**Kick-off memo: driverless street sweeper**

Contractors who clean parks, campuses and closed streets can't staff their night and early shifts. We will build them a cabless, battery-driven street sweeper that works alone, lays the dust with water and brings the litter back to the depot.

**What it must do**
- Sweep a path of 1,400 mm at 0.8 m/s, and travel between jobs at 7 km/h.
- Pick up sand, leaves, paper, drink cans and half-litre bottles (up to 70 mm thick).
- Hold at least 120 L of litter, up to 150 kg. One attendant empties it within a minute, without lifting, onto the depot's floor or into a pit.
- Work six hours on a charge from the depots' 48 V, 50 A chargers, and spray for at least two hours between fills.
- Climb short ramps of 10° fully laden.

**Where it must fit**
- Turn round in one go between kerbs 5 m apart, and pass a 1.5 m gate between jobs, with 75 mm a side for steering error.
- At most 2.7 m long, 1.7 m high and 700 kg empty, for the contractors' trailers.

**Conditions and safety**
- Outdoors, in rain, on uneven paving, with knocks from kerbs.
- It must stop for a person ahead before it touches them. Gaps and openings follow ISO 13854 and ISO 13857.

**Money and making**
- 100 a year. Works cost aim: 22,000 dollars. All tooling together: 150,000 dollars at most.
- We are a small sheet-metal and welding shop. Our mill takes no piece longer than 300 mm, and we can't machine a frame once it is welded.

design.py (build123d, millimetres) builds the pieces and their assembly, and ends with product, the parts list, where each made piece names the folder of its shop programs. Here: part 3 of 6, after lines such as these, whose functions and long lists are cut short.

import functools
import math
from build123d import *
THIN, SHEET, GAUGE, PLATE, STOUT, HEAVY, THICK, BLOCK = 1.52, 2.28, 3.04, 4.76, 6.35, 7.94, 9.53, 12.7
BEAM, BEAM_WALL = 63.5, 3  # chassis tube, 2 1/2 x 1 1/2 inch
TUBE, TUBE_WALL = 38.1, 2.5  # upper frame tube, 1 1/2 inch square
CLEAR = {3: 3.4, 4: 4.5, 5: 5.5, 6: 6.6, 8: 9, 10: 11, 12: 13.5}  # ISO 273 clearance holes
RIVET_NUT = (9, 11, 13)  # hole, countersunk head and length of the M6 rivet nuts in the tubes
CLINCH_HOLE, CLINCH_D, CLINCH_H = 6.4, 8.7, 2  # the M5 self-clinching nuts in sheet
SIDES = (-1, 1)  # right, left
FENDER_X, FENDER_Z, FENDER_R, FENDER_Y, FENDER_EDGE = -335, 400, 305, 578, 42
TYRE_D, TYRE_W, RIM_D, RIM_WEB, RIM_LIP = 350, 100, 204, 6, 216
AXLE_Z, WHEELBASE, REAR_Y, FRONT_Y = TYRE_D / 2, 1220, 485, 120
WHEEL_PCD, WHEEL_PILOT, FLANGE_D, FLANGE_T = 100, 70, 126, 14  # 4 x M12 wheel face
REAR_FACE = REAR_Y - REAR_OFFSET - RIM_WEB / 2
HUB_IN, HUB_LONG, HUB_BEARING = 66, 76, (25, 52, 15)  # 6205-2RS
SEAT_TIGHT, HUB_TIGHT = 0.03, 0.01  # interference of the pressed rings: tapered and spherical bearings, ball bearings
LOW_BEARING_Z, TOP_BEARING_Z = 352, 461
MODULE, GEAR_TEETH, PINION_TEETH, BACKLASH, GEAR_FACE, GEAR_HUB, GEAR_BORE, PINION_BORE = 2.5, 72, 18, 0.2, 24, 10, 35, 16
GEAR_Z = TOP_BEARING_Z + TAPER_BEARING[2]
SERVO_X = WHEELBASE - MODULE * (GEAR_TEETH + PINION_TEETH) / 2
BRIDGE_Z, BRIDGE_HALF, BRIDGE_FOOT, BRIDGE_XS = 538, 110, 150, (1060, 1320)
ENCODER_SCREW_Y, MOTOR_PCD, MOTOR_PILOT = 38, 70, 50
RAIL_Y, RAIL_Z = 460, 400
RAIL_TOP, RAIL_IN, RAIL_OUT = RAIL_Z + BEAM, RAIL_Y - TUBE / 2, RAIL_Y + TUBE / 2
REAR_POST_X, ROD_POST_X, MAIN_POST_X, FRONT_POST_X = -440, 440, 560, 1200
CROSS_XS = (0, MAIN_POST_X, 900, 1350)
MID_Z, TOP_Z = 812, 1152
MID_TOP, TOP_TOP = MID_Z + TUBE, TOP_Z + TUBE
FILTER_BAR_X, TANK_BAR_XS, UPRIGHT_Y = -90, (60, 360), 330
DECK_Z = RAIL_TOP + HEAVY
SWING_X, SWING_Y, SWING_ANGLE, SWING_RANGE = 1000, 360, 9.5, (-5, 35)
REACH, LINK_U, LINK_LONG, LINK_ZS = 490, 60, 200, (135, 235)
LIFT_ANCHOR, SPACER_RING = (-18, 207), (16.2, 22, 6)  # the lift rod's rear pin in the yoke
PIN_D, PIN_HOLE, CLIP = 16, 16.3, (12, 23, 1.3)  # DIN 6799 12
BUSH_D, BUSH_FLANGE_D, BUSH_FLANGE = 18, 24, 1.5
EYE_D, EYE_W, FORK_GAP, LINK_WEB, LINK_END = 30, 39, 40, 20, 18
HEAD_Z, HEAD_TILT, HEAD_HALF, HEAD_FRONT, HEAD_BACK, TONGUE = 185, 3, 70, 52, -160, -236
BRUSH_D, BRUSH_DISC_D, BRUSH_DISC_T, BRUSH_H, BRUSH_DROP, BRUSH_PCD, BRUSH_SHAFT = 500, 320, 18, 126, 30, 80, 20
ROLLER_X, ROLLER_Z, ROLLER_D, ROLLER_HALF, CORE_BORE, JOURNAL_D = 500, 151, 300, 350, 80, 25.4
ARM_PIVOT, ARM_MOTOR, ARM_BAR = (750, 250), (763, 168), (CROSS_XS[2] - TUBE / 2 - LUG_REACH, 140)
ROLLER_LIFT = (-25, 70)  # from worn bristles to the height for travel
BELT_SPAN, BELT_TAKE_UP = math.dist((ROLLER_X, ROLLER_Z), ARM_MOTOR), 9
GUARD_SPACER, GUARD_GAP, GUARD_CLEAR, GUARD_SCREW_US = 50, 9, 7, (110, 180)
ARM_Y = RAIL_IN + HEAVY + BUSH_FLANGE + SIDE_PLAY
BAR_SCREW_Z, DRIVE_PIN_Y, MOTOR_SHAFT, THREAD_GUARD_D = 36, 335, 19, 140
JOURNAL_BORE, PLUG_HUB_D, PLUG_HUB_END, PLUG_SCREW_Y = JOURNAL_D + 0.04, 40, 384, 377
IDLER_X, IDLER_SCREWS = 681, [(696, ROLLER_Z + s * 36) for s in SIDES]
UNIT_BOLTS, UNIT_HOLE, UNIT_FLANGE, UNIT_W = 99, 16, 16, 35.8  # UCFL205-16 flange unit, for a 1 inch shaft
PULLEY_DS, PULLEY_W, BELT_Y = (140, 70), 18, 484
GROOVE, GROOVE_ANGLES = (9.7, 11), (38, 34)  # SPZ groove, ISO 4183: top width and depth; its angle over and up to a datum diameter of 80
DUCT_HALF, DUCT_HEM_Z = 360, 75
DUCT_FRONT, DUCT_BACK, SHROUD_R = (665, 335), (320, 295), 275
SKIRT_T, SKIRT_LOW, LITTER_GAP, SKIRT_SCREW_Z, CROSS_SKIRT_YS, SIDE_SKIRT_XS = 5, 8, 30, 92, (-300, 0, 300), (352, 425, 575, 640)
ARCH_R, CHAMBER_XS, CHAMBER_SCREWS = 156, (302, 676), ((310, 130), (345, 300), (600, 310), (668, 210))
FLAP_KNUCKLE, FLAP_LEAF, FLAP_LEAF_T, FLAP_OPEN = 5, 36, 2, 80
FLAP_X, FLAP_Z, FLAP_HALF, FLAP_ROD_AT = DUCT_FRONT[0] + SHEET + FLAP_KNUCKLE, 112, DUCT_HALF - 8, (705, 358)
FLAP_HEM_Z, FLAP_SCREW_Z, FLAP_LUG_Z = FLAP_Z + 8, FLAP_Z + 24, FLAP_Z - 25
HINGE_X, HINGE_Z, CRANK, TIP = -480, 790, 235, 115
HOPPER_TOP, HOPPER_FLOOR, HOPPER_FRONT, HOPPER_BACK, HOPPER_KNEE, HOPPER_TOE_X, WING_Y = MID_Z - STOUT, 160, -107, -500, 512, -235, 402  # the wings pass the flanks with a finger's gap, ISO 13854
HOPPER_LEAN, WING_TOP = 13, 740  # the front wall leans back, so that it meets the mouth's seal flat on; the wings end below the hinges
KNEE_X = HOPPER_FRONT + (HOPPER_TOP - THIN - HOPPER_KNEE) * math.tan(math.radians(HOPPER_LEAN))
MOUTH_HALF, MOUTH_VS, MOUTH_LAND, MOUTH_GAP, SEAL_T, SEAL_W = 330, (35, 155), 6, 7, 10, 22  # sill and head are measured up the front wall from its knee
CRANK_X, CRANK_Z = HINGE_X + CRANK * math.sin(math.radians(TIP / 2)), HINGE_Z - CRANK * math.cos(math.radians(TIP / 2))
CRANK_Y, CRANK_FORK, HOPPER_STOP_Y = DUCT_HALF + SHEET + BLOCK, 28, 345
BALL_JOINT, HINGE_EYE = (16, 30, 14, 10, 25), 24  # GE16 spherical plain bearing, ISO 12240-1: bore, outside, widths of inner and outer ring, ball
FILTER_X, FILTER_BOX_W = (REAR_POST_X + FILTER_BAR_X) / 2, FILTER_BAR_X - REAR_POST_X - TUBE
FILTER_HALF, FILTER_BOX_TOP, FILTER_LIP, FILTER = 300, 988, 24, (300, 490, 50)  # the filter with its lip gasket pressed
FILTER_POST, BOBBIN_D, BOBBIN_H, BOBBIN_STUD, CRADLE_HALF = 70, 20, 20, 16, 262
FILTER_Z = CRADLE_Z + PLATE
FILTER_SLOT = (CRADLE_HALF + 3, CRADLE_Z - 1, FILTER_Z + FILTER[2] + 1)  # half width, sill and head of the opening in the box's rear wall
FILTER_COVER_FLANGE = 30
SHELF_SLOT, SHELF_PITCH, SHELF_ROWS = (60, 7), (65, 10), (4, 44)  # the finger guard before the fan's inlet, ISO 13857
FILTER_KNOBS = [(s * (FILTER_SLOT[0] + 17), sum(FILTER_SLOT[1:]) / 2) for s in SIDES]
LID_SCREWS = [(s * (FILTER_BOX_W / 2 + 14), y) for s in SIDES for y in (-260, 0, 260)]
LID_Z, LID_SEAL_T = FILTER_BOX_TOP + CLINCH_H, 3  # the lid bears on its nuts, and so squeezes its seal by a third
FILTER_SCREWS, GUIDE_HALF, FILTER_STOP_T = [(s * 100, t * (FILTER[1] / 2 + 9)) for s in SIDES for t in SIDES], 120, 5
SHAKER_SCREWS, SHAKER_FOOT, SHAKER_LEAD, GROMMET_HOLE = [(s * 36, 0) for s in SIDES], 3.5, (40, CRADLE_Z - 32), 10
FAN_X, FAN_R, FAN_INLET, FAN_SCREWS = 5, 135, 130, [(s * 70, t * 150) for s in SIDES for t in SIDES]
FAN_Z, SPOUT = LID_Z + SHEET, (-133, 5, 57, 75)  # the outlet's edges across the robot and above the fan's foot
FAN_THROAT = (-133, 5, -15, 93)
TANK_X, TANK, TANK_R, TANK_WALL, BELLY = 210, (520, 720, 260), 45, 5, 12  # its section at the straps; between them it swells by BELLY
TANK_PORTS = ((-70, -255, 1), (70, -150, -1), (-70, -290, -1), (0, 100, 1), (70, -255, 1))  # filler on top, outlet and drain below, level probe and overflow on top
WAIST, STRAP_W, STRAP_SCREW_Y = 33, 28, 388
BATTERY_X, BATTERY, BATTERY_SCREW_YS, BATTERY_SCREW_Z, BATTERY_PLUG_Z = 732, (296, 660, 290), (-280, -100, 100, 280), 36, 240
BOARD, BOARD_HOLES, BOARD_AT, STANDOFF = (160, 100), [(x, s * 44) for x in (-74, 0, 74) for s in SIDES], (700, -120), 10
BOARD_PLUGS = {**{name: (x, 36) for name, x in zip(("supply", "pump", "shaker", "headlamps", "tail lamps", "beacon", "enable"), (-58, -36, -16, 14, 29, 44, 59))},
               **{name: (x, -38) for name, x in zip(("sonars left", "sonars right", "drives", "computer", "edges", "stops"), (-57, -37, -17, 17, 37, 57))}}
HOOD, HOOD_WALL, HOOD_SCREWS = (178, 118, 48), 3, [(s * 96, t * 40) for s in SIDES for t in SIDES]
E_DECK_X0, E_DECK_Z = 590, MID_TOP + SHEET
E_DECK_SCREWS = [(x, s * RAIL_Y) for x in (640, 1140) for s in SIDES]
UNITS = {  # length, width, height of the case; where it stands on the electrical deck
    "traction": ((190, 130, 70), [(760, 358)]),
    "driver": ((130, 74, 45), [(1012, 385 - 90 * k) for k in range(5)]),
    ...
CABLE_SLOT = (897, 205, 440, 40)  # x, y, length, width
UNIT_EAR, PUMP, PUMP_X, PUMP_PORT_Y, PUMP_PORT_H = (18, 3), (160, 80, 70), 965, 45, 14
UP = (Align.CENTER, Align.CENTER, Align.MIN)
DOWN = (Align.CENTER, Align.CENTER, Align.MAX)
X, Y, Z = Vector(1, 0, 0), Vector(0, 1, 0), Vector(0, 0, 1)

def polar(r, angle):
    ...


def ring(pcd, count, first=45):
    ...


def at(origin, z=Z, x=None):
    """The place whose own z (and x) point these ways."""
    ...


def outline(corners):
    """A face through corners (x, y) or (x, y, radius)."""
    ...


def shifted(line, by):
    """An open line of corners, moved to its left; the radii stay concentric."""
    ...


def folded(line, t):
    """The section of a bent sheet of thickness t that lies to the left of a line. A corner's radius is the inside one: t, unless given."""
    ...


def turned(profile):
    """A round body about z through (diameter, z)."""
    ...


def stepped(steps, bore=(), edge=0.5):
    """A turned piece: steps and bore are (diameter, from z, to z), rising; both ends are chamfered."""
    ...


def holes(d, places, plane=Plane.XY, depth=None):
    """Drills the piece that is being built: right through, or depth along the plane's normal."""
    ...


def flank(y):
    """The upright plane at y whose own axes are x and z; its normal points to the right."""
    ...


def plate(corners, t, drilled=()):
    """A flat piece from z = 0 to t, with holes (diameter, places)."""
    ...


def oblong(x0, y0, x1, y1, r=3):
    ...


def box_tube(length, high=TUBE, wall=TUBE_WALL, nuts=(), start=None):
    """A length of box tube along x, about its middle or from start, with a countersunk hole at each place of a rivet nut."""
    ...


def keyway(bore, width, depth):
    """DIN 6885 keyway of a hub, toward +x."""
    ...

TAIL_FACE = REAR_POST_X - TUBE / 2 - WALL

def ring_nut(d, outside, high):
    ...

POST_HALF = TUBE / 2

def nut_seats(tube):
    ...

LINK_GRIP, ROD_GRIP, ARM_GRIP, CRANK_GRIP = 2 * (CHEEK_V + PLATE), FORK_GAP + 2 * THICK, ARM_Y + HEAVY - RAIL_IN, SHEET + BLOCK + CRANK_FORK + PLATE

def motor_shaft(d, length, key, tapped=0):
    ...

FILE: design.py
def make_bristles():
    """Sixty tufts, splayed from the disc's rim."""
    def star(d, dip):
        return [polar(d / 2 - dip * (k % 2), k * 3) for k in range(120)]

    with BuildPart() as part:
        for d, dip, z in ((BRUSH_DISC_D - 2, 5, -BRUSH_DISC_T), (BRUSH_D, 14, -BRUSH_H + 12)):
            with BuildSketch(Plane.XY.offset(z)):
                Polygon(star(d, dip), align=None)
        loft(ruled=True)
        with Locations((0, 0, -BRUSH_H + 12)):
            Cone(BRUSH_D / 2 - 16, BRUSH_D / 2 - 30, 12, align=UP, rotation=(180, 0, 0))
        add(turned([(0, 0), (BRUSH_DISC_D - 90, 0), (BRUSH_DISC_D - 90, -BRUSH_DISC_T), (BRUSH_D - 130, -BRUSH_H - 1), (0, -BRUSH_H - 1)]), mode=Mode.SUBTRACT)
    return part.part

# ================================================================ roller and chute. Flat pieces lie in the robot's x and z
MOUTH = at((KNEE_X, 0, HOPPER_KNEE), X.rotate(Axis.Y, -HOPPER_LEAN), Y)  # on the inside of the hopper's front wall: own y runs up it, own z toward the chute
FLANGE_AT = MOUTH * Pos(0, 0, THIN + MOUTH_GAP)


def on_flange(v):
    """The x and z of a place on the chute's side of its flange."""
    point = (FLANGE_AT * Pos(0, v, SHEET)).position
    return point.X, point.Z


def rise(start, end, x):
    """The point at x of a chute wall that climbs from start to end."""
    return x, start[1] + (x - start[0]) * (end[1] - start[1]) / (end[0] - start[0])


DUCT_SILL, DUCT_HEAD = map(on_flange, MOUTH_VS)
DUCT_SLOPE = math.atan2(DUCT_SILL[1] - DUCT_BACK[1], DUCT_BACK[0] - DUCT_SILL[0])
DUCT_TOP = [(DUCT_FRONT[0], FLAP_HEM_Z), (*DUCT_FRONT, SHROUD_R), DUCT_HEAD]
DUCT_FLOOR = [rise(DUCT_BACK, DUCT_SILL, DUCT_SILL[0] + SHEET * math.tan(DUCT_SLOPE + math.radians(HOPPER_LEAN)) * math.cos(DUCT_SLOPE)), (*DUCT_BACK, 6), (DUCT_BACK[0], DUCT_HEM_Z)]


def duct_wall(line, screw_z):
    with BuildPart() as part:
        with BuildSketch(Plane.XZ):
            add(folded(line[::-1], SHEET))
        extrude(amount=DUCT_HALF, both=True)
        holes(CLINCH_HOLE, [(y, screw_z) for y in CROSS_SKIRT_YS], Plane.YZ)
    return part.part


def make_chute_top():
    """The roller flings litter forward and up; the rolled shroud turns it back along the chute.
    That narrows to its mouth, so that the fan's 0.25 m3/s speeds up from 2 to 4 m/s and carries leaves and paper over the sill."""
    return duct_wall(DUCT_TOP, FLAP_SCREW_Z)


def make_chute_floor():
    return duct_wall(DUCT_FLOOR, SKIRT_SCREW_Z)


def make_chute_side():
    """It has an arch through which the roller comes out, and two shoulders that are welded under the chassis."""
    top, arch = on_flange(MOUTH_VS[1] + 12), ROLLER_Z + ARCH_R
    return plate([on_flange(MOUTH_VS[0] - 16), (POST_HALF, RAIL_TOP + 1), (POST_HALF, RAIL_Z + 10), (DUCT_BACK[0] - 22, DUCT_BACK[1] - 15, 10),
                  (DUCT_BACK[0] - 22, DUCT_HEM_Z, 3), (ROLLER_X - ARCH_R, DUCT_HEM_Z, 3), (ROLLER_X - ARCH_R, arch, ARCH_R - 1), (ROLLER_X + ARCH_R, arch, ARCH_R - 1), (ROLLER_X + ARCH_R, DUCT_HEM_Z, 3),
                  (DUCT_FRONT[0] + 16, DUCT_HEM_Z, 3), (DUCT_FRONT[0] + 16, DUCT_FRONT[1], 10), (MAIN_POST_X + 40, RAIL_Z), (MAIN_POST_X - 40, RAIL_Z), rise((DUCT_FRONT[0], DUCT_FRONT[1] + 10), top, 490), top],
                 SHEET, [(CLINCH_HOLE, CHAMBER_SCREWS)])


def frame_sheet(outer, inner, t, drilled=()):
    with BuildPart() as part:
        add(plate(oblong(*outer), t, drilled))
        add(plate(oblong(*inner, 5), t), mode=Mode.SUBTRACT)
    return part.part


def mouth(grow=0):
    return -MOUTH_HALF - grow, MOUTH_VS[0] - grow, MOUTH_HALF + grow, MOUTH_VS[1] + grow


def make_chute_flange():
    return frame_sheet(mouth(DUCT_HALF + 4.5 - MOUTH_HALF), mouth(), SHEET)


def make_mouth_seal():
    """It lies back from the mouth, so that no edge of the hopper runs over it."""
    return frame_sheet(mouth(MOUTH_LAND + SEAL_W), mouth(MOUTH_LAND), SEAL_T)


def turned_about(point, centre, angle):
    v = Vector(point[0] - centre[0], point[1] - centre[1]).rotate(Axis.Z, angle)
    return centre[0] + v.X, centre[1] + v.Y


ARM_SPAN = math.dist((ROLLER_X, ROLLER_Z), ARM_PIVOT)
ARM_RANGE = [round(math.degrees(math.asin((ARM_PIVOT[1] - ROLLER_Z) / ARM_SPAN) - math.asin((ARM_PIVOT[1] - ROLLER_Z - lift) / ARM_SPAN)), 1) for lift in ROLLER_LIFT]


def make_chamber_door():
    """It closes the arch, and passes between the hatch's brackets; the plug's hub rises and sinks in its slot."""
    with BuildPart() as part:
        with BuildSketch():
            add(outline([(CHAMBER_XS[0], DUCT_HEM_Z, 3), (CHAMBER_XS[1], DUCT_HEM_Z, 3), (CHAMBER_XS[1], 300, 30), (600, 330, 30), (CHAMBER_XS[0], 330, 40)]))
            SlotArc(Edge.make_three_point_arc(*[turned_about((ROLLER_X, ROLLER_Z), ARM_PIVOT, -angle) for angle in (ARM_RANGE[0], 0, ARM_RANGE[1])]), PLUG_HUB_D + 8, mode=Mode.SUBTRACT)
            with Locations(*CHAMBER_SCREWS):
                Circle(CLEAR[5] / 2, mode=Mode.SUBTRACT)
            with Locations(*[(x, SKIRT_SCREW_Z) for x in SIDE_SKIRT_XS]):
                Circle(CLINCH_HOLE / 2, mode=Mode.SUBTRACT)
        extrude(amount=SHEET)
    return part.part


def make_side_skirt():
    return plate(oblong(CHAMBER_XS[0], SKIRT_LOW, CHAMBER_XS[1], SKIRT_SCREW_Z + 12), SKIRT_T, [(CLEAR[5], [(x, SKIRT_SCREW_Z) for x in SIDE_SKIRT_XS])])


def make_side_clamp():
    return plate(oblong(CHAMBER_XS[0], SKIRT_SCREW_Z - 10, CHAMBER_XS[1], SKIRT_SCREW_Z + 10), SHEET, [(CLEAR[5], [(x, SKIRT_SCREW_Z) for x in SIDE_SKIRT_XS])])


def cross_skirt(low):
    return plate(oblong(-FLAP_HALF, low, FLAP_HALF, SKIRT_SCREW_Z + 12), SKIRT_T, [(CLEAR[5], [(y, SKIRT_SCREW_Z) for y in CROSS_SKIRT_YS])])


def make_front_skirt():
    """Leaves and air pass under it; for cans and bottles a push rod swings it up, which opens 95 over the road."""
    return cross_skirt(LITTER_GAP)


def make_rear_skirt():
    return cross_skirt(SKIRT_LOW)


def make_cross_clamp():
    return plate(oblong(-FLAP_HALF, SKIRT_SCREW_Z - 10, FLAP_HALF, SKIRT_SCREW_Z + 10), SHEET, [(CLEAR[5], [(y, SKIRT_SCREW_Z) for y in CROSS_SKIRT_YS])])


def flap_leaf(way, screw_z):
    """The upper (1) or lower (-1) leaf of the flap's hinge, about its pin. Own x and y are the robot's x and z."""
    knuckles = 11
    pitch = 2 * FLAP_HALF / knuckles
    with BuildPart() as part:
        with BuildSketch():
            add(outline(oblong(-FLAP_KNUCKLE, way * (FLAP_KNUCKLE + 0.5), FLAP_LEAF_T - FLAP_KNUCKLE, way * FLAP_LEAF, 0)))
        extrude(amount=FLAP_HALF, both=True)
        for k in range(way < 0, knuckles, 2):
            with BuildSketch(Plane.XY.offset(k * pitch - FLAP_HALF + 0.2)):
                Circle(FLAP_KNUCKLE)
                with Locations((FLAP_LEAF_T / 2 - FLAP_KNUCKLE, way * FLAP_KNUCKLE)):
                    Rectangle(FLAP_LEAF_T, 2 * FLAP_KNUCKLE)
            extrude(amount=pitch - 0.4)
        Cylinder(2.5 if way > 0 else 2.55, 2 * FLAP_HALF - 0.4, mode=Mode.ADD if way > 0 else Mode.SUBTRACT)
        holes(CLEAR[5], [(screw_z - FLAP_Z, y) for y in CROSS_SKIRT_YS], Plane.YZ)
    return part.part


def make_flap_hinge():
    return flap_leaf(1, FLAP_SCREW_Z)


def make_flap_leaf():
    return flap_leaf(-1, SKIRT_SCREW_Z)


def make_flap_plate():
    """It clamps the front skirt to the hinge, and carries the lugs for the flap's rod."""
    return plate(oblong(-FLAP_HALF, FLAP_LUG_Z - 17, FLAP_HALF, FLAP_LUG_Z + 17), SHEET, [(CLINCH_HOLE, [(y, SKIRT_SCREW_Z) for y in CROSS_SKIRT_YS])])


def make_flap_hanger():
    """Two of them, welded to a cross member, hold the upper eye of the flap's rod."""
    root, (x, z) = MAIN_POST_X + POST_HALF, FLAP_ROD_AT
    return plate([(root, RAIL_Z + 8), (x - 2, z - 26, 16), (x + 27, z + 4, 16), (root + 24, RAIL_TOP - 8), (root, RAIL_TOP - 8)], THICK, [(PIN_HOLE, [FLAP_ROD_AT])])


def make_arm_hanger():
    x, z = ARM_PIVOT
    return plate([(x - 50, RAIL_Z), (x - 22, z - 22, 18), (x + 22, z - 22, 18), (x + 50, RAIL_Z)], HEAVY, [(PIN_HOLE, [ARM_PIVOT])])


BELT_WAY = Vector(ARM_MOTOR[0] - ROLLER_X, ARM_MOTOR[1] - ROLLER_Z) / BELT_SPAN
GUARD_SCREWS = [(ROLLER_X + u * BELT_WAY.X, ROLLER_Z + u * BELT_WAY.Y) for u in GUARD_SCREW_US]
ARM_FRONT = [(ARM_BAR[0] + 25, ARM_BAR[1] - 52, 15), (ARM_BAR[0] + 25, ARM_BAR[1] + 65, 15), (ARM_PIVOT[0] + 5, ARM_PIVOT[1] + 36, 28)]
ARM_HOLES = [(BUSH_D, [ARM_PIVOT]), (CLEAR[8], [(ARM_BAR[0], ARM_BAR[1] + s * BAR_SCREW_Z) for s in SIDES])]
BEARING_HOLES = [(46, [(ROLLER_X, ROLLER_Z)]), (UNIT_HOLE, [(ROLLER_X + s * UNIT_BOLTS / 2, ROLLER_Z) for s in SIDES])]


def make_roller_arm():
    """The left arm, which is also the back of the belt guard. The motor's holes are slots, to tension the belt."""
    rear = PULLEY_DS[0] / 2 + 10
    with BuildPart() as part:
        with BuildSketch():
            add(outline([(ROLLER_X - rear, ROLLER_Z - rear - 3, rear - 6), *ARM_FRONT,
                         (ARM_PIVOT[0] - 70, ROLLER_Z + rear - 6, 40), (ROLLER_X - rear, ROLLER_Z + rear + 3, rear - 6)]))
            for d, places in (*ARM_HOLES, *BEARING_HOLES, (6, GUARD_SCREWS)):
                with Locations(*places):
                    Circle(d / 2, mode=Mode.SUBTRACT)
            with Locations(ARM_MOTOR):
                SlotCenterToCenter(2 * BELT_TAKE_UP, MOTOR_PILOT + 0.3, mode=Mode.SUBTRACT)
                with Locations(*ring(MOTOR_PCD + 20, 4)):
                    SlotCenterToCenter(2 * BELT_TAKE_UP, CLEAR[6], mode=Mode.SUBTRACT)
        extrude(amount=HEAVY)
    return part.part


def make_idler_arm():
    """The right arm ends ahead of the roller, which slides off its shaft past it."""
    return plate([(IDLER_X, ROLLER_Z - 54, 10), *ARM_FRONT, (IDLER_X, ROLLER_Z + 70, 20)], HEAVY, [*ARM_HOLES, (8, IDLER_SCREWS)])


def make_idler_plate():
    """It carries the right bearing, and comes off by two screws that are reached through the hatch."""
    rear, front = ROLLER_X - 72, IDLER_SCREWS[0][0] + 15
    return plate([(rear, ROLLER_Z - 38, 30), (front, ROLLER_Z - 52, 10), (front, ROLLER_Z + 52, 10), (rear, ROLLER_Z + 38, 30)], HEAVY, [*BEARING_HOLES, (CLEAR[8], IDLER_SCREWS)])


def make_arm_bar():
    return box_tube(2 * (ARM_Y - THICK))


def make_bar_end():
    return plate(oblong(-25, -BAR_SCREW_Z - 13, 25, BAR_SCREW_Z + 13, 6), THICK, [(8, [(0, s * BAR_SCREW_Z) for s in SIDES]), (10, [(0, 0)])])


def make_roller_core():
    with BuildPart() as part:
        add(stepped([(CORE_BORE + 20, -ROLLER_HALF, ROLLER_HALF)], [(CORE_BORE, -ROLLER_HALF, ROLLER_HALF)], 1))
        with Locations(*[(0, 0, s * ROLLER_HALF) for s in SIDES]):
            Box(200, 8.2, 2 * (ROLLER_HALF - DRIVE_PIN_Y + 6), mode=Mode.SUBTRACT)
    return part.part


def make_roller_bristles():
    """Eight rows, in a vee toward the middle."""
    root, rows = CORE_BORE / 2 + 10, 8
    with BuildPart() as part:
        for z, twist in ((-ROLLER_HALF + 24, 0), (0, 14), (ROLLER_HALF - 24, 0)):
            with BuildSketch(Plane.XY.offset(z)):
                Polygon([polar(r, twist + k * 360 / rows + a) for k in range(rows) for r, a in ((root + 4, -8), (ROLLER_D / 2, -6), (ROLLER_D / 2, 6), (root + 4, 8))], align=None)
        loft(ruled=True)
        Cylinder(root, 2 * ROLLER_HALF, mode=Mode.SUBTRACT)
    return part.part


SHAFT_ENDS, PULLEY_PIN_Y, PULLEY_HUB_D = (-round(ARM_Y + 2 * HEAVY - 2), BELT_Y + PULLEY_W / 2), 467, 40


def make_roller_shaft():
    """Bright bar, from bearing to bearing. Plug and pulley slide onto it, and are turned until a spring pin goes in. Own z is the robot's y."""
    with BuildPart() as part:
        add(stepped([(JOURNAL_D, *SHAFT_ENDS)], edge=0.3))
        holes(8, [(0, DRIVE_PIN_Y)], Plane.YZ)
        holes(8, [(0, PULLEY_PIN_Y)], Plane.XZ)
    return part.part


def make_roller_plug():
    """It centres the roller's core on the shaft. The left one is pinned, and drives the core; the right one slides off. Own z is the distance from the robot's middle."""
    start = ROLLER_HALF - 32
    with BuildPart() as part:
        add(stepped([(CORE_BORE - 0.3, start, ROLLER_HALF), (88, ROLLER_HALF, ROLLER_HALF + 5), (PLUG_HUB_D, ROLLER_HALF + 5, PLUG_HUB_END)], [(JOURNAL_BORE, start, PLUG_HUB_END)], 1))
        holes(8, [(0, DRIVE_PIN_Y)], Plane.YZ)
        holes(6, [(0, PLUG_SCREW_Y)], Plane.YZ, 30)
    return part.part


def make_thread_guard():
    """Welded to the plug, it keeps string off the shaft. With the bristles worn, its rim still runs 56 over the road."""
    with BuildPart() as part:
        with BuildSketch():
            Circle(THREAD_GUARD_D / 2)
            Circle(PLUG_HUB_D / 2 + 0.2, mode=Mode.SUBTRACT)
        extrude(amount=SHEET)
    return part.part


def make_flange_unit():
    with BuildPart() as part:
        with BuildSketch():
            Circle(34)
            with Locations(*[(s * UNIT_BOLTS / 2, 0) for s in SIDES]):
                Circle(15.5)
            make_hull()
        extrude(amount=UNIT_FLANGE)
        Cylinder(32, 27, align=UP)
        holes(40, [(0, 0)])
        holes(UNIT_HOLE, [(s * UNIT_BOLTS / 2, 0) for s in SIDES])
    return part.part


def make_flange_insert():
    with BuildPart() as part:
        add(turned([(JOURNAL_D + 0.02, 2), (34, 2), (34, 8), (39.9, 8), (39.9, 24), (34, 24), (34, UNIT_W), (JOURNAL_D + 0.02, UNIT_W)]))
        holes(6, [(0, UNIT_W - 4.5)], Plane.YZ, 30)
    return part.part


def pulley(pitch, angle, bore, hub_d, hub):
    """An SPZ pulley about its groove's middle, with a hub toward -z."""
    top, half, (wide, deep) = pitch + 4, PULLEY_W / 2, GROOVE
    floor = wide / 2 - deep * math.tan(math.radians(angle / 2))
    return turned([(bore + 1, -hub), (hub_d - 1, -hub), (hub_d, -hub + 0.5), (hub_d, -half), (top, -half), (top, -wide / 2), (top - 2 * deep, -floor), (top - 2 * deep, floor),
                   (top, wide / 2), (top, half - 0.5), (top - 1, half), (bore + 1, half), (bore, half - 0.5), (bore, -hub + 0.5)])


def make_roller_pulley():
    with BuildPart() as part:
        add(pulley(PULLEY_DS[0], GROOVE_ANGLES[0], JOURNAL_BORE, PULLEY_HUB_D, round(BELT_Y - ARM_Y)))
        holes(8, [(0, PULLEY_PIN_Y - BELT_Y)], Plane.XZ)
    return part.part


def make_motor_pulley():
    with BuildPart() as part:
        add(pulley(PULLEY_DS[1], GROOVE_ANGLES[1], MOTOR_SHAFT, 40, 24))
        add(keyway(MOTOR_SHAFT, 6, 2.8), mode=Mode.SUBTRACT)
        holes(6, [(0, -16.5)], Plane.YZ, 30)
    return part.part


def belt_line(big, small, span):
    """Round a circle at the origin and a smaller one along +x."""
    a = math.degrees(math.acos((big - small) / span))
    with BuildLine() as path:
        back = ThreePointArc(polar(big, a), (-big, 0), polar(big, -a))
        front = ThreePointArc(*[Vector(*polar(small, t)) + X * span for t in (-a, 0, a)])
        Line(back @ 1, front @ 0)
        Line(front @ 1, back @ 0)
    return path.wire()


def make_belt():
    """From the roller's pulley (at the origin) along +x to the motor's."""
    (big, small), wide = (d / 2 + 2 for d in PULLEY_DS), GROOVE[0] / 2
    with BuildPart() as part:
        with BuildSketch(Plane((-big, 0, 0), x_dir=X, z_dir=-Y)):
            low = wide - 8 * math.tan(math.radians(GROOVE_ANGLES[0] / 2))
            Polygon((0, -wide), (8, -low), (8, low), (0, wide), align=None)
        sweep(path=belt_line(big, small, BELT_SPAN))
    return part.part


def guard_face(grow):
    return Face(belt_line(*(d / 2 + 2 + GUARD_CLEAR + grow for d in PULLEY_DS), BELT_SPAN + BELT_TAKE_UP))


def make_guard_face():
    with BuildPart() as part:
        extrude(guard_face(THIN), amount=THIN, dir=Z)
        holes(CLEAR[6], [(u, 0) for u in GUARD_SCREW_US])
    return part.part


def make_guard_band():
    """A rolled strip; its ends leave a drain in the lower run."""
    with BuildPart() as part:
        extrude(guard_face(THIN), amount=GUARD_SPACER - GUARD_GAP, dir=-Z)
        extrude(guard_face(0), amount=GUARD_SPACER, dir=-Z, mode=Mode.SUBTRACT)
        lean = math.degrees(math.asin((PULLEY_DS[0] - PULLEY_DS[1]) / 2 / (BELT_SPAN + BELT_TAKE_UP)))
        with Locations(Rot(0, 0, -lean) * Pos(BELT_SPAN / 2, PULLEY_DS[0] / 2)):
            Box(6, 60, 200, mode=Mode.SUBTRACT)
    return part.part


def make_roller_motor():
    with BuildPart() as part:
        add(turned([(MOTOR_SHAFT + 0.1, -3), (MOTOR_PILOT, -3), (MOTOR_PILOT, 0), (104, 0, 1), (104, 80), (100, 80), (100, 270, 6), (0, 270), (0, 30), (MOTOR_SHAFT + 0.1, 30)]))
        holes(6, ring(MOTOR_PCD + 20, 4), depth=14)
    return part.part


def make_roller_motor_shaft():
    return motor_shaft(MOTOR_SHAFT, BELT_Y + PULLEY_W / 2 - ARM_Y, (5.98, 6, 3.5, 28, -26))


# ================================================================ hopper
HOPPER_R = FENDER_R - 4
HOPPER_CHEEK = math.degrees(math.acos((FENDER_X - HOPPER_BACK) / HOPPER_R))
HOPPER_HEEL = math.degrees(math.asin((FENDER_Z - HOPPER_FLOOR) / HOPPER_R))


def hopper_back_line():
    """Its back repeats the round of the flanks' cheeks."""
    def on(r, a):
        return FENDER_X - polar(r, a)[0], FENDER_Z + polar(r, a)[1]

    high, low = HOPPER_CHEEK - 3, -HOPPER_HEEL + 3
    corner, run = on(HOPPER_R / math.cos(math.radians(high - low) / 2), (high + low) / 2), on(HOPPER_R, high)
    knee = (HOPPER_BACK, run[1] + (HOPPER_BACK - run[0]) / math.tan(math.radians(high)))
    end = on(HOPPER_R, low)
    return [(end[0] + (end[1] - HOPPER_FLOOR) * math.tan(math.radians(-low)), HOPPER_FLOOR), (*corner, HOPPER_R), (*knee, 4), (HOPPER_BACK, HOPPER_TOP - THIN - 1)]


HOPPER_FLOOR_LINE = [(HOPPER_FRONT, HOPPER_TOP - THIN), (KNEE_X, HOPPER_KNEE, 4), (HOPPER_TOE_X, HOPPER_FLOOR, 4), (hopper_back_line()[0][0], HOPPER_FLOOR)]


def make_hopper_back():
    with BuildPart() as part:
        with BuildSketch(Plane.XZ):
            add(folded(hopper_back_line(), THIN))
        extrude(amount=WING_Y, both=True)
        with Locations(*[(HOPPER_BACK, s * (DUCT_HALF + SHEET + 30), WING_TOP) for s in SIDES]):
            Box(20, 60, 100, align=UP, mode=Mode.SUBTRACT)
    return part.part


def make_hopper_floor():
    with BuildPart() as part:
        with BuildSketch(Plane.XZ):
            add(folded(HOPPER_FLOOR_LINE, THIN))
        extrude(amount=DUCT_HALF, both=True)
        with BuildSketch(Plane(MOUTH)):
            add(outline(oblong(*mouth(), 5)))
        extrude(amount=10, both=True, mode=Mode.SUBTRACT)
    return part.part


def make_hopper_side():
    line = shifted(hopper_back_line(), 0)
    return plate([(HOPPER_FRONT + THIN, HOPPER_TOP - THIN), (KNEE_X + THIN, HOPPER_KNEE), (HOPPER_TOE_X + 1, HOPPER_FLOOR - THIN), (line[0][0] + 3, HOPPER_FLOOR - THIN), line[0], line[1], (*line[2][:2], 4 + THIN),
                  (HOPPER_BACK, HOPPER_TOP - THIN)], SHEET, [(PIN_HOLE, [(CRANK_X, CRANK_Z)])])


def make_hopper_top():
    """Slotted, as a guard under the filter."""
    with BuildPart() as part:
        with BuildSketch():
            add(outline(oblong(HOPPER_BACK - THIN, -DUCT_HALF - SHEET, HOPPER_FRONT, DUCT_HALF + SHEET, 1)))
            with Locations((FILTER_X, 0)):
                with GridLocations(120, 28, 2, 17):
                    SlotOverall(108, 16, mode=Mode.SUBTRACT)
        extrude(amount=THIN)
    return part.part


def make_crank_plate():
    with BuildPart() as part:
        with BuildSketch():
            add(outline([(HINGE_X - 22, HINGE_Z + 24, 20), (HINGE_X + 50, HINGE_Z + 10, 20), (CRANK_X + 38, CRANK_Z + 4, 22), (CRANK_X - 4, CRANK_Z - 38, 22), (HINGE_X - 16, HINGE_Z - 60, 20),
                         (HINGE_X - 22, HINGE_Z - 20, 20)]))
            with Locations((HINGE_X, HINGE_Z), (CRANK_X, CRANK_Z)):
                Circle(PIN_HOLE / 2, mode=Mode.SUBTRACT)
        extrude(amount=BLOCK)
    return part.part


CRANK_WEB_V, CRANK_WEB_US = -22, (30, CRANK + 8)


def make_crank_cheek():
    """The outer side of the crank's fork, from the hinge (at the origin) along +x to the rod's pin."""
    low = CRANK_WEB_V - PLATE - 3
    return plate([(-23, -23, 20), (25, low, 20), (CRANK + 20, low, 10), (CRANK + 20, 20, 18), (-23, 23, 20)], PLATE, [(PIN_HOLE, [(0, 0), (CRANK, 0)])])


def make_crank_web():
    """It joins cheek and crank plate below the rod."""
    return plate(oblong(CRANK_WEB_US[0], 0, CRANK_WEB_US[1], CRANK_FORK, 1), PLATE)


def make_hopper_stop():
    """Two of them, under the filter's front bar, end the closing stroke with both seals squeezed by a third; the rods have 12 of stroke to spare at each end."""
    return plate(oblong(FILTER_BAR_X - 42, -20, FILTER_BAR_X + 14, 20), STOUT)


def hinge_lug(seat):
    back = REAR_POST_X - POST_HALF
    return plate([(back, MID_TOP - 4), (back - 12, MID_TOP - 4, 3), (HINGE_X - HINGE_EYE, HINGE_Z + 12, 20), (HINGE_X - HINGE_EYE, HINGE_Z - HINGE_EYE, HINGE_EYE - 1), (HINGE_X + 18, HINGE_Z - HINGE_EYE, 20),
                  (back + TUBE - 4, MID_Z - 8, 3), (back + TUBE - 4, MID_Z), (back, MID_Z, 3)], BLOCK, [(seat, [(HINGE_X, HINGE_Z)])])


def make_hinge_lug():
    """Welded round the rear cross bar, it reaches into the crank's fork, in the plane of the tipping rod. Its bearing aligns itself, so neither weldment is machined."""
    return hinge_lug(BALL_JOINT[1] - SEAT_TIGHT)


def make_hinge_ball():
    bore, _, wide, _, ball = BALL_JOINT
    with BuildPart() as part:
        Sphere(ball / 2)
        Box(ball, ball, wide, mode=Mode.INTERSECT)
        holes(bore, [(0, 0)])
    return part.part


def make_hinge_race():
    _, outside, _, wide, ball = BALL_JOINT
    with BuildPart() as part:
        add(stepped([(outside, -wide / 2, wide / 2)]))
        Sphere(ball / 2 + 0.03, mode=Mode.SUBTRACT)
    return part.part


# ================================================================ filter and fan, about the filter's middle
def filter_window():
    x, y = (size / 2 - SEAL_W for size in FILTER[:2])
    return -x, -y, x, y


def filter_opening(grow=0):
    """The outline of the filter's cover in the robot's y and z, grown so far."""
    half, low, high = FILTER_SLOT
    return -half - 31 - grow, low - 10 - grow, half + 31 + grow, high + 10 + grow


def filter_slot():
    return -FILTER_SLOT[0], FILTER_SLOT[1], FILTER_SLOT[0], FILTER_SLOT[2]


def make_filter_box():
    half = FILTER_BOX_W / 2
    with BuildPart() as part:
        with BuildSketch(Plane.XZ):
            side = [(half, MID_Z), (half, FILTER_BOX_TOP - SHEET), (half + FILTER_LIP, FILTER_BOX_TOP - SHEET)]
            add(folded([(-x, z) for x, z in side[::-1]] + side, SHEET))
        extrude(amount=FILTER_HALF, both=True)
        with BuildSketch():
            add(outline(oblong(*filter_window(), 5)))
        extrude(amount=1000, mode=Mode.SUBTRACT)
        holes(CLINCH_HOLE, LID_SCREWS + FILTER_SCREWS)
        with BuildSketch(Plane.YZ):
            add(outline(oblong(*filter_slot(), 5)))
        extrude(amount=-FILTER_BOX_W, mode=Mode.SUBTRACT)
        holes(CLINCH_HOLE, FILTER_KNOBS, Plane.YZ.offset(-FILTER_BOX_W), FILTER_BOX_W)
    return part.part


def make_filter_shelf():
    """It parts the box: the filter's gasket seals against its rim from below. Its slots run the way the filter slides, and keep a hand from the fan while the filter is out."""
    x, y = FILTER_BOX_W / 2 - SHEET, FILTER_HALF - SHEET
    with BuildPart() as part:
        with BuildSketch():
            add(outline(oblong(-x, -y, x, y, 1)))
            with GridLocations(*SHELF_PITCH, *SHELF_ROWS):
                SlotOverall(*SHELF_SLOT, mode=Mode.SUBTRACT)
        extrude(amount=SHEET)
    return part.part


def make_filter_cover():
    """A channel, stiff enough to press its seal from end to end. Two star knobs hold it, in a window of the tail; behind it the filter slides out like a drawer."""
    _, low, half, high = filter_opening()
    with BuildPart() as part:
        with BuildSketch(Plane.YZ):
            add(folded([(high, SHEET - FILTER_COVER_FLANGE), (high, SHEET), (low, SHEET), (low, SHEET - FILTER_COVER_FLANGE)], SHEET))
        extrude(amount=half, both=True)
        fillet(part.edges().filter_by(Axis.Y).group_by(Axis.Z)[0], 8)
        holes(CLEAR[5], FILTER_KNOBS)
    return part.part


def make_filter_cover_seal():
    return frame_sheet((*filter_opening(), 6), filter_slot(), LID_SEAL_T, [(CLINCH_D + 0.8, FILTER_KNOBS)])


def make_filter_end():
    """The right one; turned round, the left. Its lip carries the lid's seal."""
    inside, top = SHEET - FILTER_HALF, FILTER_BOX_TOP - SHEET
    with BuildPart() as part:
        with BuildSketch(Plane.YZ):
            add(folded([(inside, MID_Z + SHEET), (inside, top), (inside + FILTER_LIP - 4, top)], SHEET))
        extrude(amount=FILTER_BOX_W / 2 - SHEET, both=True)
        fillet(part.edges().filter_by(Axis.Y).group_by(Axis.Z)[0], 3)
        holes(GROMMET_HOLE, [SHAKER_LEAD], Plane.XZ)
    return part.part


def grommet(bore, hole=GROMMET_HOLE, t=SHEET):
    """It sits in a sheet that lies on z = 0."""
    return turned([(bore, -1), (hole + 2, -1), (hole + 2, 0), (hole, 0), (hole, t), (hole + 5, t), (hole + 5, t + 2), (bore, t + 2)])


def make_lid_seal():
    half = FILTER_BOX_W / 2
    return frame_sheet(lid_outline(), (-half - 2, FILTER_LIP - 2 - FILTER_HALF, half + 2, FILTER_HALF + 2 - FILTER_LIP), LID_SEAL_T, [(CLINCH_D + 0.8, LID_SCREWS)])


def make_top_seal():
    half = FILTER_BOX_W / 2 - 6
    return frame_sheet((-half, -FILTER_HALF + 3, half, FILTER_HALF - 3), (-half + SEAL_W, -FILTER_HALF + 3 + SEAL_W, half - SEAL_W, FILTER_HALF - 3 - SEAL_W), SEAL_T)


def make_filter():
    """A pleated panel in its frame; the pleats' tips lie flush with its underside."""
    (wide, long, high), pleats = FILTER, 24
    with BuildPart() as part:
        add(frame_sheet((-wide / 2, -long / 2, wide / 2, long / 2), filter_window(), high))
        with BuildSketch(Plane.YZ):
            zigzag = [((k / pleats / 2 - 0.5) * (long - 28), (high - 8) * (k % 2)) for k in range(2 * pleats + 1)]
            Polygon(zigzag + [(y, z + 4) for y, z in zigzag[::-1]], align=None)
        extrude(amount=wide / 2 - 14, both=True)
    return part.part


def make_shaker_frame():
    """The cradle on which the filter lies. It stands on four rubber bobbins, with the shaker under it, and its ribs beat across the pleats' tips."""
    with BuildPart() as part:
        add(plate(oblong(-FILTER[0] / 2, -CRADLE_HALF, FILTER[0] / 2, CRADLE_HALF, 8), PLATE, [(CLEAR[5], FILTER_SCREWS), (5, SHAKER_SCREWS)]))
        with BuildSketch():
            with GridLocations(67, 250, 4, 2):
                RectangleRounded(59, 204, 6)
        extrude(amount=PLATE, mode=Mode.SUBTRACT)
    return part.part


def make_filter_guide():
    """Two of them lie under the cradle's nuts; their ends lead the filter in."""
    inner = FILTER[1] / 2 + 0.4
    return plate([(-GUIDE_HALF, inner + 4), (12 - GUIDE_HALF, inner), (GUIDE_HALF - 12, inner), (GUIDE_HALF, inner + 4), (GUIDE_HALF, CRADLE_HALF, 3), (-GUIDE_HALF, CRADLE_HALF, 3)], PLATE,
                 [(CLEAR[5], [(x, y) for x, y in FILTER_SCREWS if y > 0])])


def filter_pad(t):
    return plate(oblong(-200, FILTER_Z + 8, 200, FILTER_Z + FILTER[2] - 8), t)


def make_filter_pad():
    """Bonded inside the cover, it presses the filter against its stop."""
    return filter_pad(SEAL_T)


def make_filter_stop():
    """Bonded on the box's front wall; between it and the cover's pad the filter can shake, but not creep."""
    return filter_pad(FILTER_STOP_T)


def make_bobbin():
    """It stands on z = 0, with an M5 stud at each end."""
    return turned([(0, -8), (5, -8), (5, 0), (BOBBIN_D, 0), (BOBBIN_D, BOBBIN_H), (5, BOBBIN_H), (5, BOBBIN_H + BOBBIN_STUD), (0, BOBBIN_H + BOBBIN_STUD)])


def make_shaker():
    with BuildPart() as part:
        add(plate(oblong(-45, -20, 45, 20), SHAKER_FOOT, [(CLEAR[5], SHAKER_SCREWS)]))
        with Locations((0, 0, 3)):
            Box(30, 36, 10, align=UP)
        with Locations((0, 0, 31)):
            Cylinder(24, 120, rotation=(90, 0, 0))
    return part.part


def lid_outline():
    return -FILTER_BOX_W / 2 - FILTER_LIP, -FILTER_HALF, FILTER_BOX_W / 2 + FILTER_LIP, FILTER_HALF


def make_filter_lid():
    return plate(oblong(*lid_outline()), SHEET, [(CLEAR[5], LID_SCREWS), (FAN_INLET, [(FAN_X, 0)]), (CLINCH_HOLE, [(FAN_X + x, y) for x, y in FAN_SCREWS])])


def make_fan():
    """Volute and motor; the outlet widens to 100 cm2 between the bars of its finger guard, and blows out through the tail."""
    (y0, z0, y1, z1), mouth_x = SPOUT, TAIL_FACE - 6 - FILTER_X - FAN_X
    with BuildPart() as part:
        add(plate(oblong(-118, -162, 118, 162, 10), 3, [(CLEAR[5], FAN_SCREWS)]))
        for wall, mode in ((0, Mode.ADD), (3, Mode.SUBTRACT)):
            with Locations((0, 0, 3)):
                Cylinder(FAN_R - wall, 92 - wall, align=UP, mode=mode)
            for x, (a, b, c, d) in ((0, FAN_THROAT), (-FAN_R / 2, FAN_THROAT), (mouth_x + 16, SPOUT), (mouth_x, SPOUT)):
                with BuildSketch(Plane.YZ.offset(x)):
                    add(outline(oblong(a + wall, b + wall, c - wall, d - wall, 7 - wall)))
            loft(ruled=True, mode=mode)
        with Locations((mouth_x + 4, (y0 + y1) / 2, (z0 + z1) / 2)):
            with GridLocations(0, 9, 1, 19):
                Box(8, 1.5, z1 - z0 - 2)
        add(turned([(14.1, 95), (116, 95), (116, 185, 6), (0, 185), (0, 130), (14.1, 130)]))
        holes(FAN_INLET, [(0, 0)], depth=3)
        holes(14.1, [(0, 0)], depth=100)
    return part.part


def make_fan_wheel():
    with BuildPart() as part:
        add(turned([(0, 66), (36, 66), (60, 82), (220, 82), (220, 85), (14, 85), (14, 129.9), (0, 129.9)]))
        with Locations((0, 0, 12)):
            with PolarLocations(84, 9):
                Box(52, 2, 70, align=UP, rotation=(0, 0, 35))
        add(turned([(FAN_INLET - 6, 9), (220, 9), (220, 12), (FAN_INLET - 6, 12)]))
    return part.part

# ================================================================ water and electrics
def tank_body(wall=0):
    """A rounded box with a waist at each strap, where it sits on a bar."""
    long, wide, high = TANK
    flank_x = WAIST / 2 + wall * math.tan(math.pi / 8)
    waists = [(x - TANK_X + s * (flank_x + swell), swell) for x in TANK_BAR_XS for s, swell in ((-1, BELLY), (-1, 0), (1, 0), (1, BELLY))]
    with BuildPart() as part:
        for x, swell in ((wall - long / 2, BELLY), *waists, (long / 2 - wall, BELLY)):
            with BuildSketch(Plane((x, 0, high / 2), Y, X)):
                RectangleRounded(wide + 2 * (swell - wall), high + 2 * (swell - wall), TANK_R + swell - wall)
        loft(ruled=True)
        for places, radius in (([x for x, swell in waists if swell], 9 - wall), ([x for x, swell in waists if not swell], 4 + wall), ([s * (long / 2 - wall) for s in SIDES], TANK_R - wall)):
            fillet([e for e in part.edges() if e.bounding_box().size.X < 0.01 and min(abs(e.center().X - x) for x in places) < 0.01], radius)
    return part.part


def make_tank():
    with BuildPart() as part:
        add(tank_body())
        add(tank_body(TANK_WALL), mode=Mode.SUBTRACT)
        for x, y, way in TANK_PORTS:
            holes(25, [(0, 0)], Plane((x, y, TANK[2] / 2), z_dir=Z * way), TANK[2])
    return part.part


def make_tank_fitting():
    return turned([(14, -TANK_WALL), (25, -TANK_WALL), (25, 0), (40, 0), (40, 5), (26, 5), (26, 24, 2), (14, 24)])


def make_tank_vent():
    """Air and overflow leave by its hose, which ends under the chassis."""
    return turned([(19, -TANK_WALL), (25, -TANK_WALL), (25, 0), (40, 0), (40, 5), (32, 5), (32, 24, 2), (19, 24)])


def make_level_probe():
    """It hangs in a fitting on the tank's top, and ends just above the floor."""
    return turned([(0, 24 - TANK[2] - 2 * BELLY), (14, 24 - TANK[2] - 2 * BELLY), (14, 24), (30, 24), (30, 46, 3), (0, 46)])


def make_drain_cock():
    """Its stem is pushed into a fitting under the tank; it is reached through the right door."""
    with BuildPart() as part:
        add(turned([(0, 8), (14, 8), (14, 24), (26, 24), (26, 60, 2), (0, 60)]))
        with Locations((0, 12, 42)):
            Box(10, 14, 30, align=(Align.CENTER, Align.MIN, Align.CENTER))
        holes(10, [(0, 0)])
    return part.part


def make_tank_strap():
    half = TANK[1] / 2
    with BuildPart() as part:
        with BuildSketch(Plane.YZ):
            side = [(half, TANK[2], TANK_R), (half, 0, 2), (STRAP_SCREW_Y + 14, 0)]
            add(folded([(-c[0], *c[1:]) for c in side[::-1]] + side, THIN))
        extrude(amount=STRAP_W / 2, both=True)
        holes(CLEAR[6], [(0, s * STRAP_SCREW_Y) for s in SIDES])
    return part.part


def make_battery():
    """Its sockets lie sunk in its rear face, so that it slides past the post."""
    long, wide, high = BATTERY
    with BuildPart() as part:
        Box(long, wide, high, align=UP)
        fillet(part.edges().filter_by(Axis.Y), 6)
        with Locations((-long / 2, 240, BATTERY_PLUG_Z)):
            Box(20, 120, 44, mode=Mode.SUBTRACT)
        holes(8, [(y, BATTERY_SCREW_Z) for y in BATTERY_SCREW_YS], Plane.YZ.offset(-long / 2), 20)
    return part.part


def unit_screws(size):
    return [(s * (size[0] + UNIT_EAR[0]) / 2, s * (size[1] / 2 - 10)) for s in SIDES]


def unit(size, fins=0):
    """A boxed unit on a base with two ears; it has a keyed socket at each end."""
    long, wide, high = size
    with BuildPart() as part:
        Box(long, wide, high, align=UP)
        fillet(part.edges().filter_by(Axis.Z), 5)
        add(plate(oblong(-long / 2 - UNIT_EAR[0], -wide / 2, long / 2 + UNIT_EAR[0], wide / 2), UNIT_EAR[1], [(CLEAR[5], unit_screws(size))]))
        with Locations(*[(s * (long / 2 + 4), 0, high / 2 + 2) for s in SIDES]):
            Box(8, wide - 32, 22)
        if fins:
            with Locations((0, 0, high)):
                with GridLocations(0, (wide - 8) / fins, 1, fins):
                    Box(long, 5, 16, mode=Mode.SUBTRACT)
    return part.part


def make_traction_controller():
    return unit(UNITS["traction"][0], 10)


def make_motor_driver():
    return unit(UNITS["driver"][0], 6)


def make_converter():
    return unit(UNITS["converter"][0], 7)


def make_rod_relays():
    return unit(UNITS["relays"][0])


def make_contactor():
    return unit(UNITS["contactor"][0])


def make_safety_controller():
    return unit(UNITS["safety"][0])


def make_fuse_box():
    return unit(UNITS["fuses"][0])


def make_computer():
    return unit(UNITS["computer"][0], 14)


def make_router():
    return unit(UNITS["router"][0])


def make_navigator():
    return unit(UNITS["navigator"][0])


def make_pump():
    """Its inlet stands between its two outlets."""
    with BuildPart() as part:
        add(unit(PUMP))
        for x, d in ((-PUMP_PORT_Y, 8), (0, 14), (PUMP_PORT_Y, 8)):
            with Locations((x, 0, PUMP[2])):
                Cylinder(d / 2 + 5, PUMP_PORT_H, align=UP)
            holes(d - 2, [(x, 0)], Plane.XY.offset(PUMP[2]), PUMP_PORT_H)
    return part.part


def unit_screw_places():
    return [(x + dx, y + dy) for size, places in UNITS.values() for x, y in places for dx, dy in unit_screws(size)]


def standoff_places():
    return [(BOARD_AT[0] + x, BOARD_AT[1] + y) for x, y in BOARD_HOLES]


def hood_screw_places():
    return [(BOARD_AT[0] + x, BOARD_AT[1] + y) for x, y in HOOD_SCREWS]


def make_electrical_deck():
    front = FRONT_POST_X + POST_HALF - 1
    with BuildPart() as part:
        with BuildSketch():
            add(outline(oblong(E_DECK_X0 + 12, -RAIL_OUT, front, RAIL_OUT)))
            with Locations(CABLE_SLOT[:2]):
                SlotOverall(*CABLE_SLOT[2:], rotation=90, mode=Mode.SUBTRACT)
        extrude(amount=SHEET)
        with BuildSketch(Plane.XZ):
            add(folded([(E_DECK_X0 + 20, SHEET), (E_DECK_X0, SHEET), (E_DECK_X0, -30)], SHEET))
        extrude(amount=RAIL_IN - 6, both=True)
        holes(CLEAR[6], E_DECK_SCREWS)
        holes(CLINCH_HOLE, unit_screw_places() + hood_screw_places())
        holes(4.2, standoff_places())
    return part.part


def make_slot_grommet():
    """A channel of rubber round the edge of the cable slot."""
    long, wide = CABLE_SLOT[2:]
    with BuildPart() as part:
        for grow, z0, z1, mode in ((2, -1, 0, Mode.ADD), (0, 0, SHEET, Mode.ADD), (5, SHEET, SHEET + 2, Mode.ADD), (-4, -1, SHEET + 2, Mode.SUBTRACT)):
            with BuildSketch(Plane.XY.offset(z0)):
                SlotOverall(long + grow, wide + grow, rotation=90)
            extrude(amount=z1 - z0, mode=mode)
    return part.part


def make_signal_board():
    return plate(oblong(-BOARD[0] / 2, -BOARD[1] / 2, BOARD[0] / 2, BOARD[1] / 2), 1.6, [(3.2, BOARD_HOLES)])


def lead_holes(play=0):
    """Over each of the board's plugs."""
    return [(d + play, [place for name, place in BOARD_PLUGS.items() if (name == "supply") == (d > 6)]) for d in (6, 8)]


def make_board_hood():
    """It shuts the board in. Its four feet stand on the deck, so that its rim squeezes the seal by a third."""
    long, wide, high = HOOD
    with BuildPart() as part:
        with BuildSketch(Plane.XY.offset(LID_SEAL_T - 1)):
            RectangleRounded(long, wide, 8)
        extrude(amount=high - LID_SEAL_T + 1)
        offset(amount=-HOOD_WALL, openings=part.faces().sort_by(Axis.Z)[0])
        for x, y in HOOD_SCREWS:
            add(plate(oblong(math.copysign(long / 2, x), y - 8, x + math.copysign(7, x), y + 8, 0), 6, [(CLEAR[5], [(x, y)])]))
        for d, places in lead_holes(4):
            holes(d, places)
    return part.part


def make_hood_seal():
    x, y = (size / 2 for size in HOOD[:2])
    return frame_sheet((-x, -y, x, y, 8), (7 - x, 7 - y, x - 7, y - 7), LID_SEAL_T)


def make_lead_seal():
    """Bonded on the hood, it grips each lead; the plugs are crimped on once the leads are through."""
    return plate(oblong(-BOARD[0] / 2 + 6, -BOARD[1] / 2, BOARD[0] / 2 - 6, BOARD[1] / 2), LID_SEAL_T, lead_holes())


# ================================================================ standard parts; a screw's shank points to -z
def hexagon(across, high, z=0):
    with BuildPart() as part:
        with BuildSketch(Plane.XY.offset(z)):
            RegularPolygon(across / 2, 6, major_radius=False)
        extrude(amount=high)
    return part.part


def screw(d, length, head, high, socket):
    with BuildPart() as part:
        add(turned([(0, -length), (d - 1.2 * (d > 4), -length), (d, -length + 0.6), (d, 0), *head, (0, high)]))
        add(hexagon(socket, high, 0.45 * high), mode=Mode.SUBTRACT)
    return part.part


def cap_screw(d, length):
    """ISO 4762."""
    head, socket = {3: (5.5, 2.5), 5: (8.5, 4), 6: (10, 5), 8: (13, 6), 10: (16, 8)}[d]
    return screw(d, length, [(head, 0), (head, 0.9 * d), (0.9 * head, d)], d, socket)


def button_screw(d, length):
    """ISO 7380."""
    head, high, socket = {4: (7.6, 2.2, 2.5), 5: (9.5, 2.75, 3), 6: (10.5, 3.3, 4), 8: (14, 4.4, 5)}[d]
    return screw(d, length, [(head, 0), (head, 0.15 * high), (0.8 * head, 0.65 * high), (0.5 * head, high)], high, socket)


def hex_bolt(d, length):
    """ISO 4017."""
    with BuildPart() as part:
        add(hexagon(*{10: (16, 6.4), 12: (18, 7.5), 14: (21, 8.8)}[d]))
        add(turned([(0, -length), (d - 1.2, -length), (d, -length + 0.6), (d, 0), (0, 0)]))
    return part.part


def shoulder_screw(d, long):
    """ISO 7379."""
    thread, tip, head, high, socket = {8: (6, 11, 13, 5.5, 4), 16: (12, 18, 24, 11, 8)}[d]
    with BuildPart() as part:
        add(turned([(0, -long - tip), (thread, -long - tip), (thread, -long), (d - 0.03, -long), (d - 0.03, 0), (head, 0), (head, high, 1), (0, high)]))
        add(hexagon(socket, high, 0.45 * high), mode=Mode.SUBTRACT)
    return part.part


def star_knob(length):
    """DIN 6336, 25 across, with an M5 stud."""
    with BuildPart() as part:
        add(turned([(0, -length), (5, -length), (5, 0), (12, 0), (12, 8), (25, 9), (25, 16, 3), (0, 16)]))
        holes(7, ring(28, 7))
    return part.part


def set_screw(length):
    """ISO 4026, M6."""
    with BuildPart() as part:
        add(turned([(0, -length), (4.8, -length), (6, -length + 0.6), (6, 0), (0, 0)]))
        add(hexagon(3, 4, -3.9), mode=Mode.SUBTRACT)
    return part.part


def spring_pin(length):
    """ISO 8748, 8 mm, coiled; drawn as it sits in its hole."""
    return stepped([(8, 0, length)], [(4, 0, length)], 0.6)


def spacer(d, across, length, stud):
    """A hexagon spacer that stands on z = 0, with a stud below and a thread in its top."""
    with BuildPart() as part:
        add(hexagon(across, length))
        Cylinder(d / 2, stud, align=DOWN)
        holes(d, [(0, 0)], Plane.XY.offset(length - 2 * d), 2 * d)
    return part.part


def nut(d, across, high):
    with BuildPart() as part:
        add(hexagon(across, high))
        holes(d, [(0, 0)])
    return part.part


def make_flange_nut():
    """ISO 7040, M14."""
    with BuildPart() as part:
        add(nut(14, 21, 12.8))
        add(turned([(14, 12.8), (19.7, 12.8), (19.7, 17, 2), (14, 17)]))
    return part.part


def make_rivet_nut():
    """Its head lies flush with z = 0. The collar that the tool upsets behind the wall is left off."""
    hole, head, long = RIVET_NUT
    return turned([(6, 0), (head, 0), (hole, (hole - head) / 2), (hole, -long), (6, -long)])


def make_clinch_nut():
    return turned([(5, -0.9), (CLINCH_HOLE, -0.9), (CLINCH_HOLE, 0), (CLINCH_D, 0), (CLINCH_D, CLINCH_H), (5, CLINCH_H)])


def locknut(d, outside, high):
    """A slotted shaft nut with a nylon ring."""
    with BuildPart() as part:
        add(ring_nut(d, outside, high))
        with PolarLocations(outside / 2, 4):
            Box(4, 5, 3 * high, mode=Mode.SUBTRACT)
    return part.part


def sleeve(bore, outside, length):
    return turned([(bore, 0), (outside, 0), (outside, length), (bore, length)])


def flanged_bush(bore, outside, length, flange, t):
    """ISO 3547; the flange stands on z = 0."""
    return turned([(bore, t - length), (outside, t - length), (outside, 0), (flange, 0), (flange, t), (bore, t)])


def e_clip():
    with BuildPart() as part:
        add(sleeve(*CLIP))
        with Locations((CLIP[1] / 2, 0)):
            Box(CLIP[1], 10.2, 5, mode=Mode.SUBTRACT)
    return part.part


# ================================================================ where the copies stand
def beside(side, y, t):
    """The place of a flat piece (own x, y = the robot's x, z) that lies t thick outside y on that side."""
    return flank(y + t if side > 0 else -y).location


def athwart(x):
    """The place of a flat piece (own x, y = the robot's y, z) that lies ahead of x."""
    return Plane.YZ.offset(x).location


def standing(x, y):
    return at((x, y, 0), Y, Z)


def crosswise(x, z):
    return at((x, 0, z), Z, Y)


def outward(side, x, y, z):
    return at((x, side * y, z), Y * side, X)


def between(a, b, axis):
    """The places of a push rod's case and bar, whose eyes lie at a and b."""
    return [at(p, axis, Vector(b) - Vector(a)) for p in (a, b)]


FLIP = Rot(180, 0, 0)
TUBES = {  # the tubes that carry rivet nuts
    **{f"{name} post": [standing(x, s * RAIL_Y) for s in SIDES] for name, x in (("Rear", REAR_POST_X), ("Main", MAIN_POST_X), ("Front", FRONT_POST_X))},
    **{f"{name} rail": [Pos(0, s * RAIL_Y, z + POST_HALF) for s in SIDES] for name, z in (("Top", TOP_Z), ("Deck", MID_Z))},
    "Tank bar": [crosswise(x, MID_Z + POST_HALF) for x in TANK_BAR_XS], "Front bar": [crosswise(FRONT_POST_X, MID_Z + POST_HALF)], "Upright": [standing(REAR_POST_X, s * UPRIGHT_Y) for s in SIDES]}
RIVET_NUTS = [(f"{name}-{k}", tube * seat) for name, tubes in TUBES.items() for k, tube in enumerate(tubes, 1) for seat in nut_seats(name)]
RAIL_PLUGS = [at((x + way * POST_HALF, s * RAIL_Y, RAIL_Z + BEAM / 2), X * way, Y) for s in SIDES for x, way in ((REAR_POST_X, -1), (CROSS_XS[-1], 1))]
REAR_WHEELS = [outward(s, 0, REAR_Y, AXLE_Z) for s in SIDES]
FRONT_WHEELS = [outward(s, WHEELBASE, FRONT_Y, AXLE_Z) for s in SIDES]
REAR_HUBS = [outward(s, 0, REAR_FACE, AXLE_Z) for s in SIDES]
WHEEL_BOLTS = [face * Pos(x, y, RIM_WEB) for face in (*REAR_HUBS, *(wheel * Pos(0, 0, -RIM_WEB / 2) for wheel in FRONT_WHEELS)) for x, y in ring(WHEEL_PCD, 4)]
HUBS = [outward(s, WHEELBASE, HUB_IN, AXLE_Z) for s in SIDES]
HUB_BEARINGS = [hub * Pos(0, 0, z) for hub in HUBS for z in (0, HUB_LONG - HUB_BEARING[2])]
KING = Pos(WHEELBASE, 0, 0)
TAPER_PLACES = [KING * Pos(0, 0, LOW_BEARING_Z), KING * Pos(0, 0, GEAR_Z) * FLIP]
SERVO = Pos(SERVO_X, 0, BRIDGE_Z + PLATE)
PINION = Pos(SERVO_X, 0, GEAR_Z + GEAR_HUB - 1) * Rot(0, 0, 180 / PINION_TEETH)
ENCODER = KING * Pos(0, 0, BRIDGE_Z + PLATE)

ARMS = [Pos(SWING_X, s * SWING_Y, 0) * Rot(0, 0, s * SWING_ANGLE) for s in SIDES]
HEADS = [arm * Pos(REACH, 0, HEAD_Z) * Rot(0, HEAD_TILT, 0) for arm in ARMS]
PIVOTS = [(u, z) for u in (LINK_U, LINK_U + LINK_LONG) for z in LINK_ZS]  # yoke low and high, head low and high
LINKS = [arm * Pos(LINK_U, 0, z) * turn for arm in ARMS for z, turn in zip(LINK_ZS, (FLIP, Pos()))]
LINK_BUSHES = [link * outward(s, u, FORK_GAP / 2 + PLATE, 0) for link in LINKS for u in (0, LINK_LONG) for s in SIDES]
LINK_PINS = [arm * outward(s, u, LINK_GRIP / 2, z) for s, arm in zip(SIDES, ARMS) for u, z in PIVOTS]
ANCHOR_PINS = [arm * outward(s, LIFT_ANCHOR[0], LINK_GRIP / 2, LIFT_ANCHOR[1]) for s, arm in zip(SIDES, ARMS)]
HOUSINGS = [Pos(SWING_X, s * SWING_Y, DECK_Z) for s in SIDES]
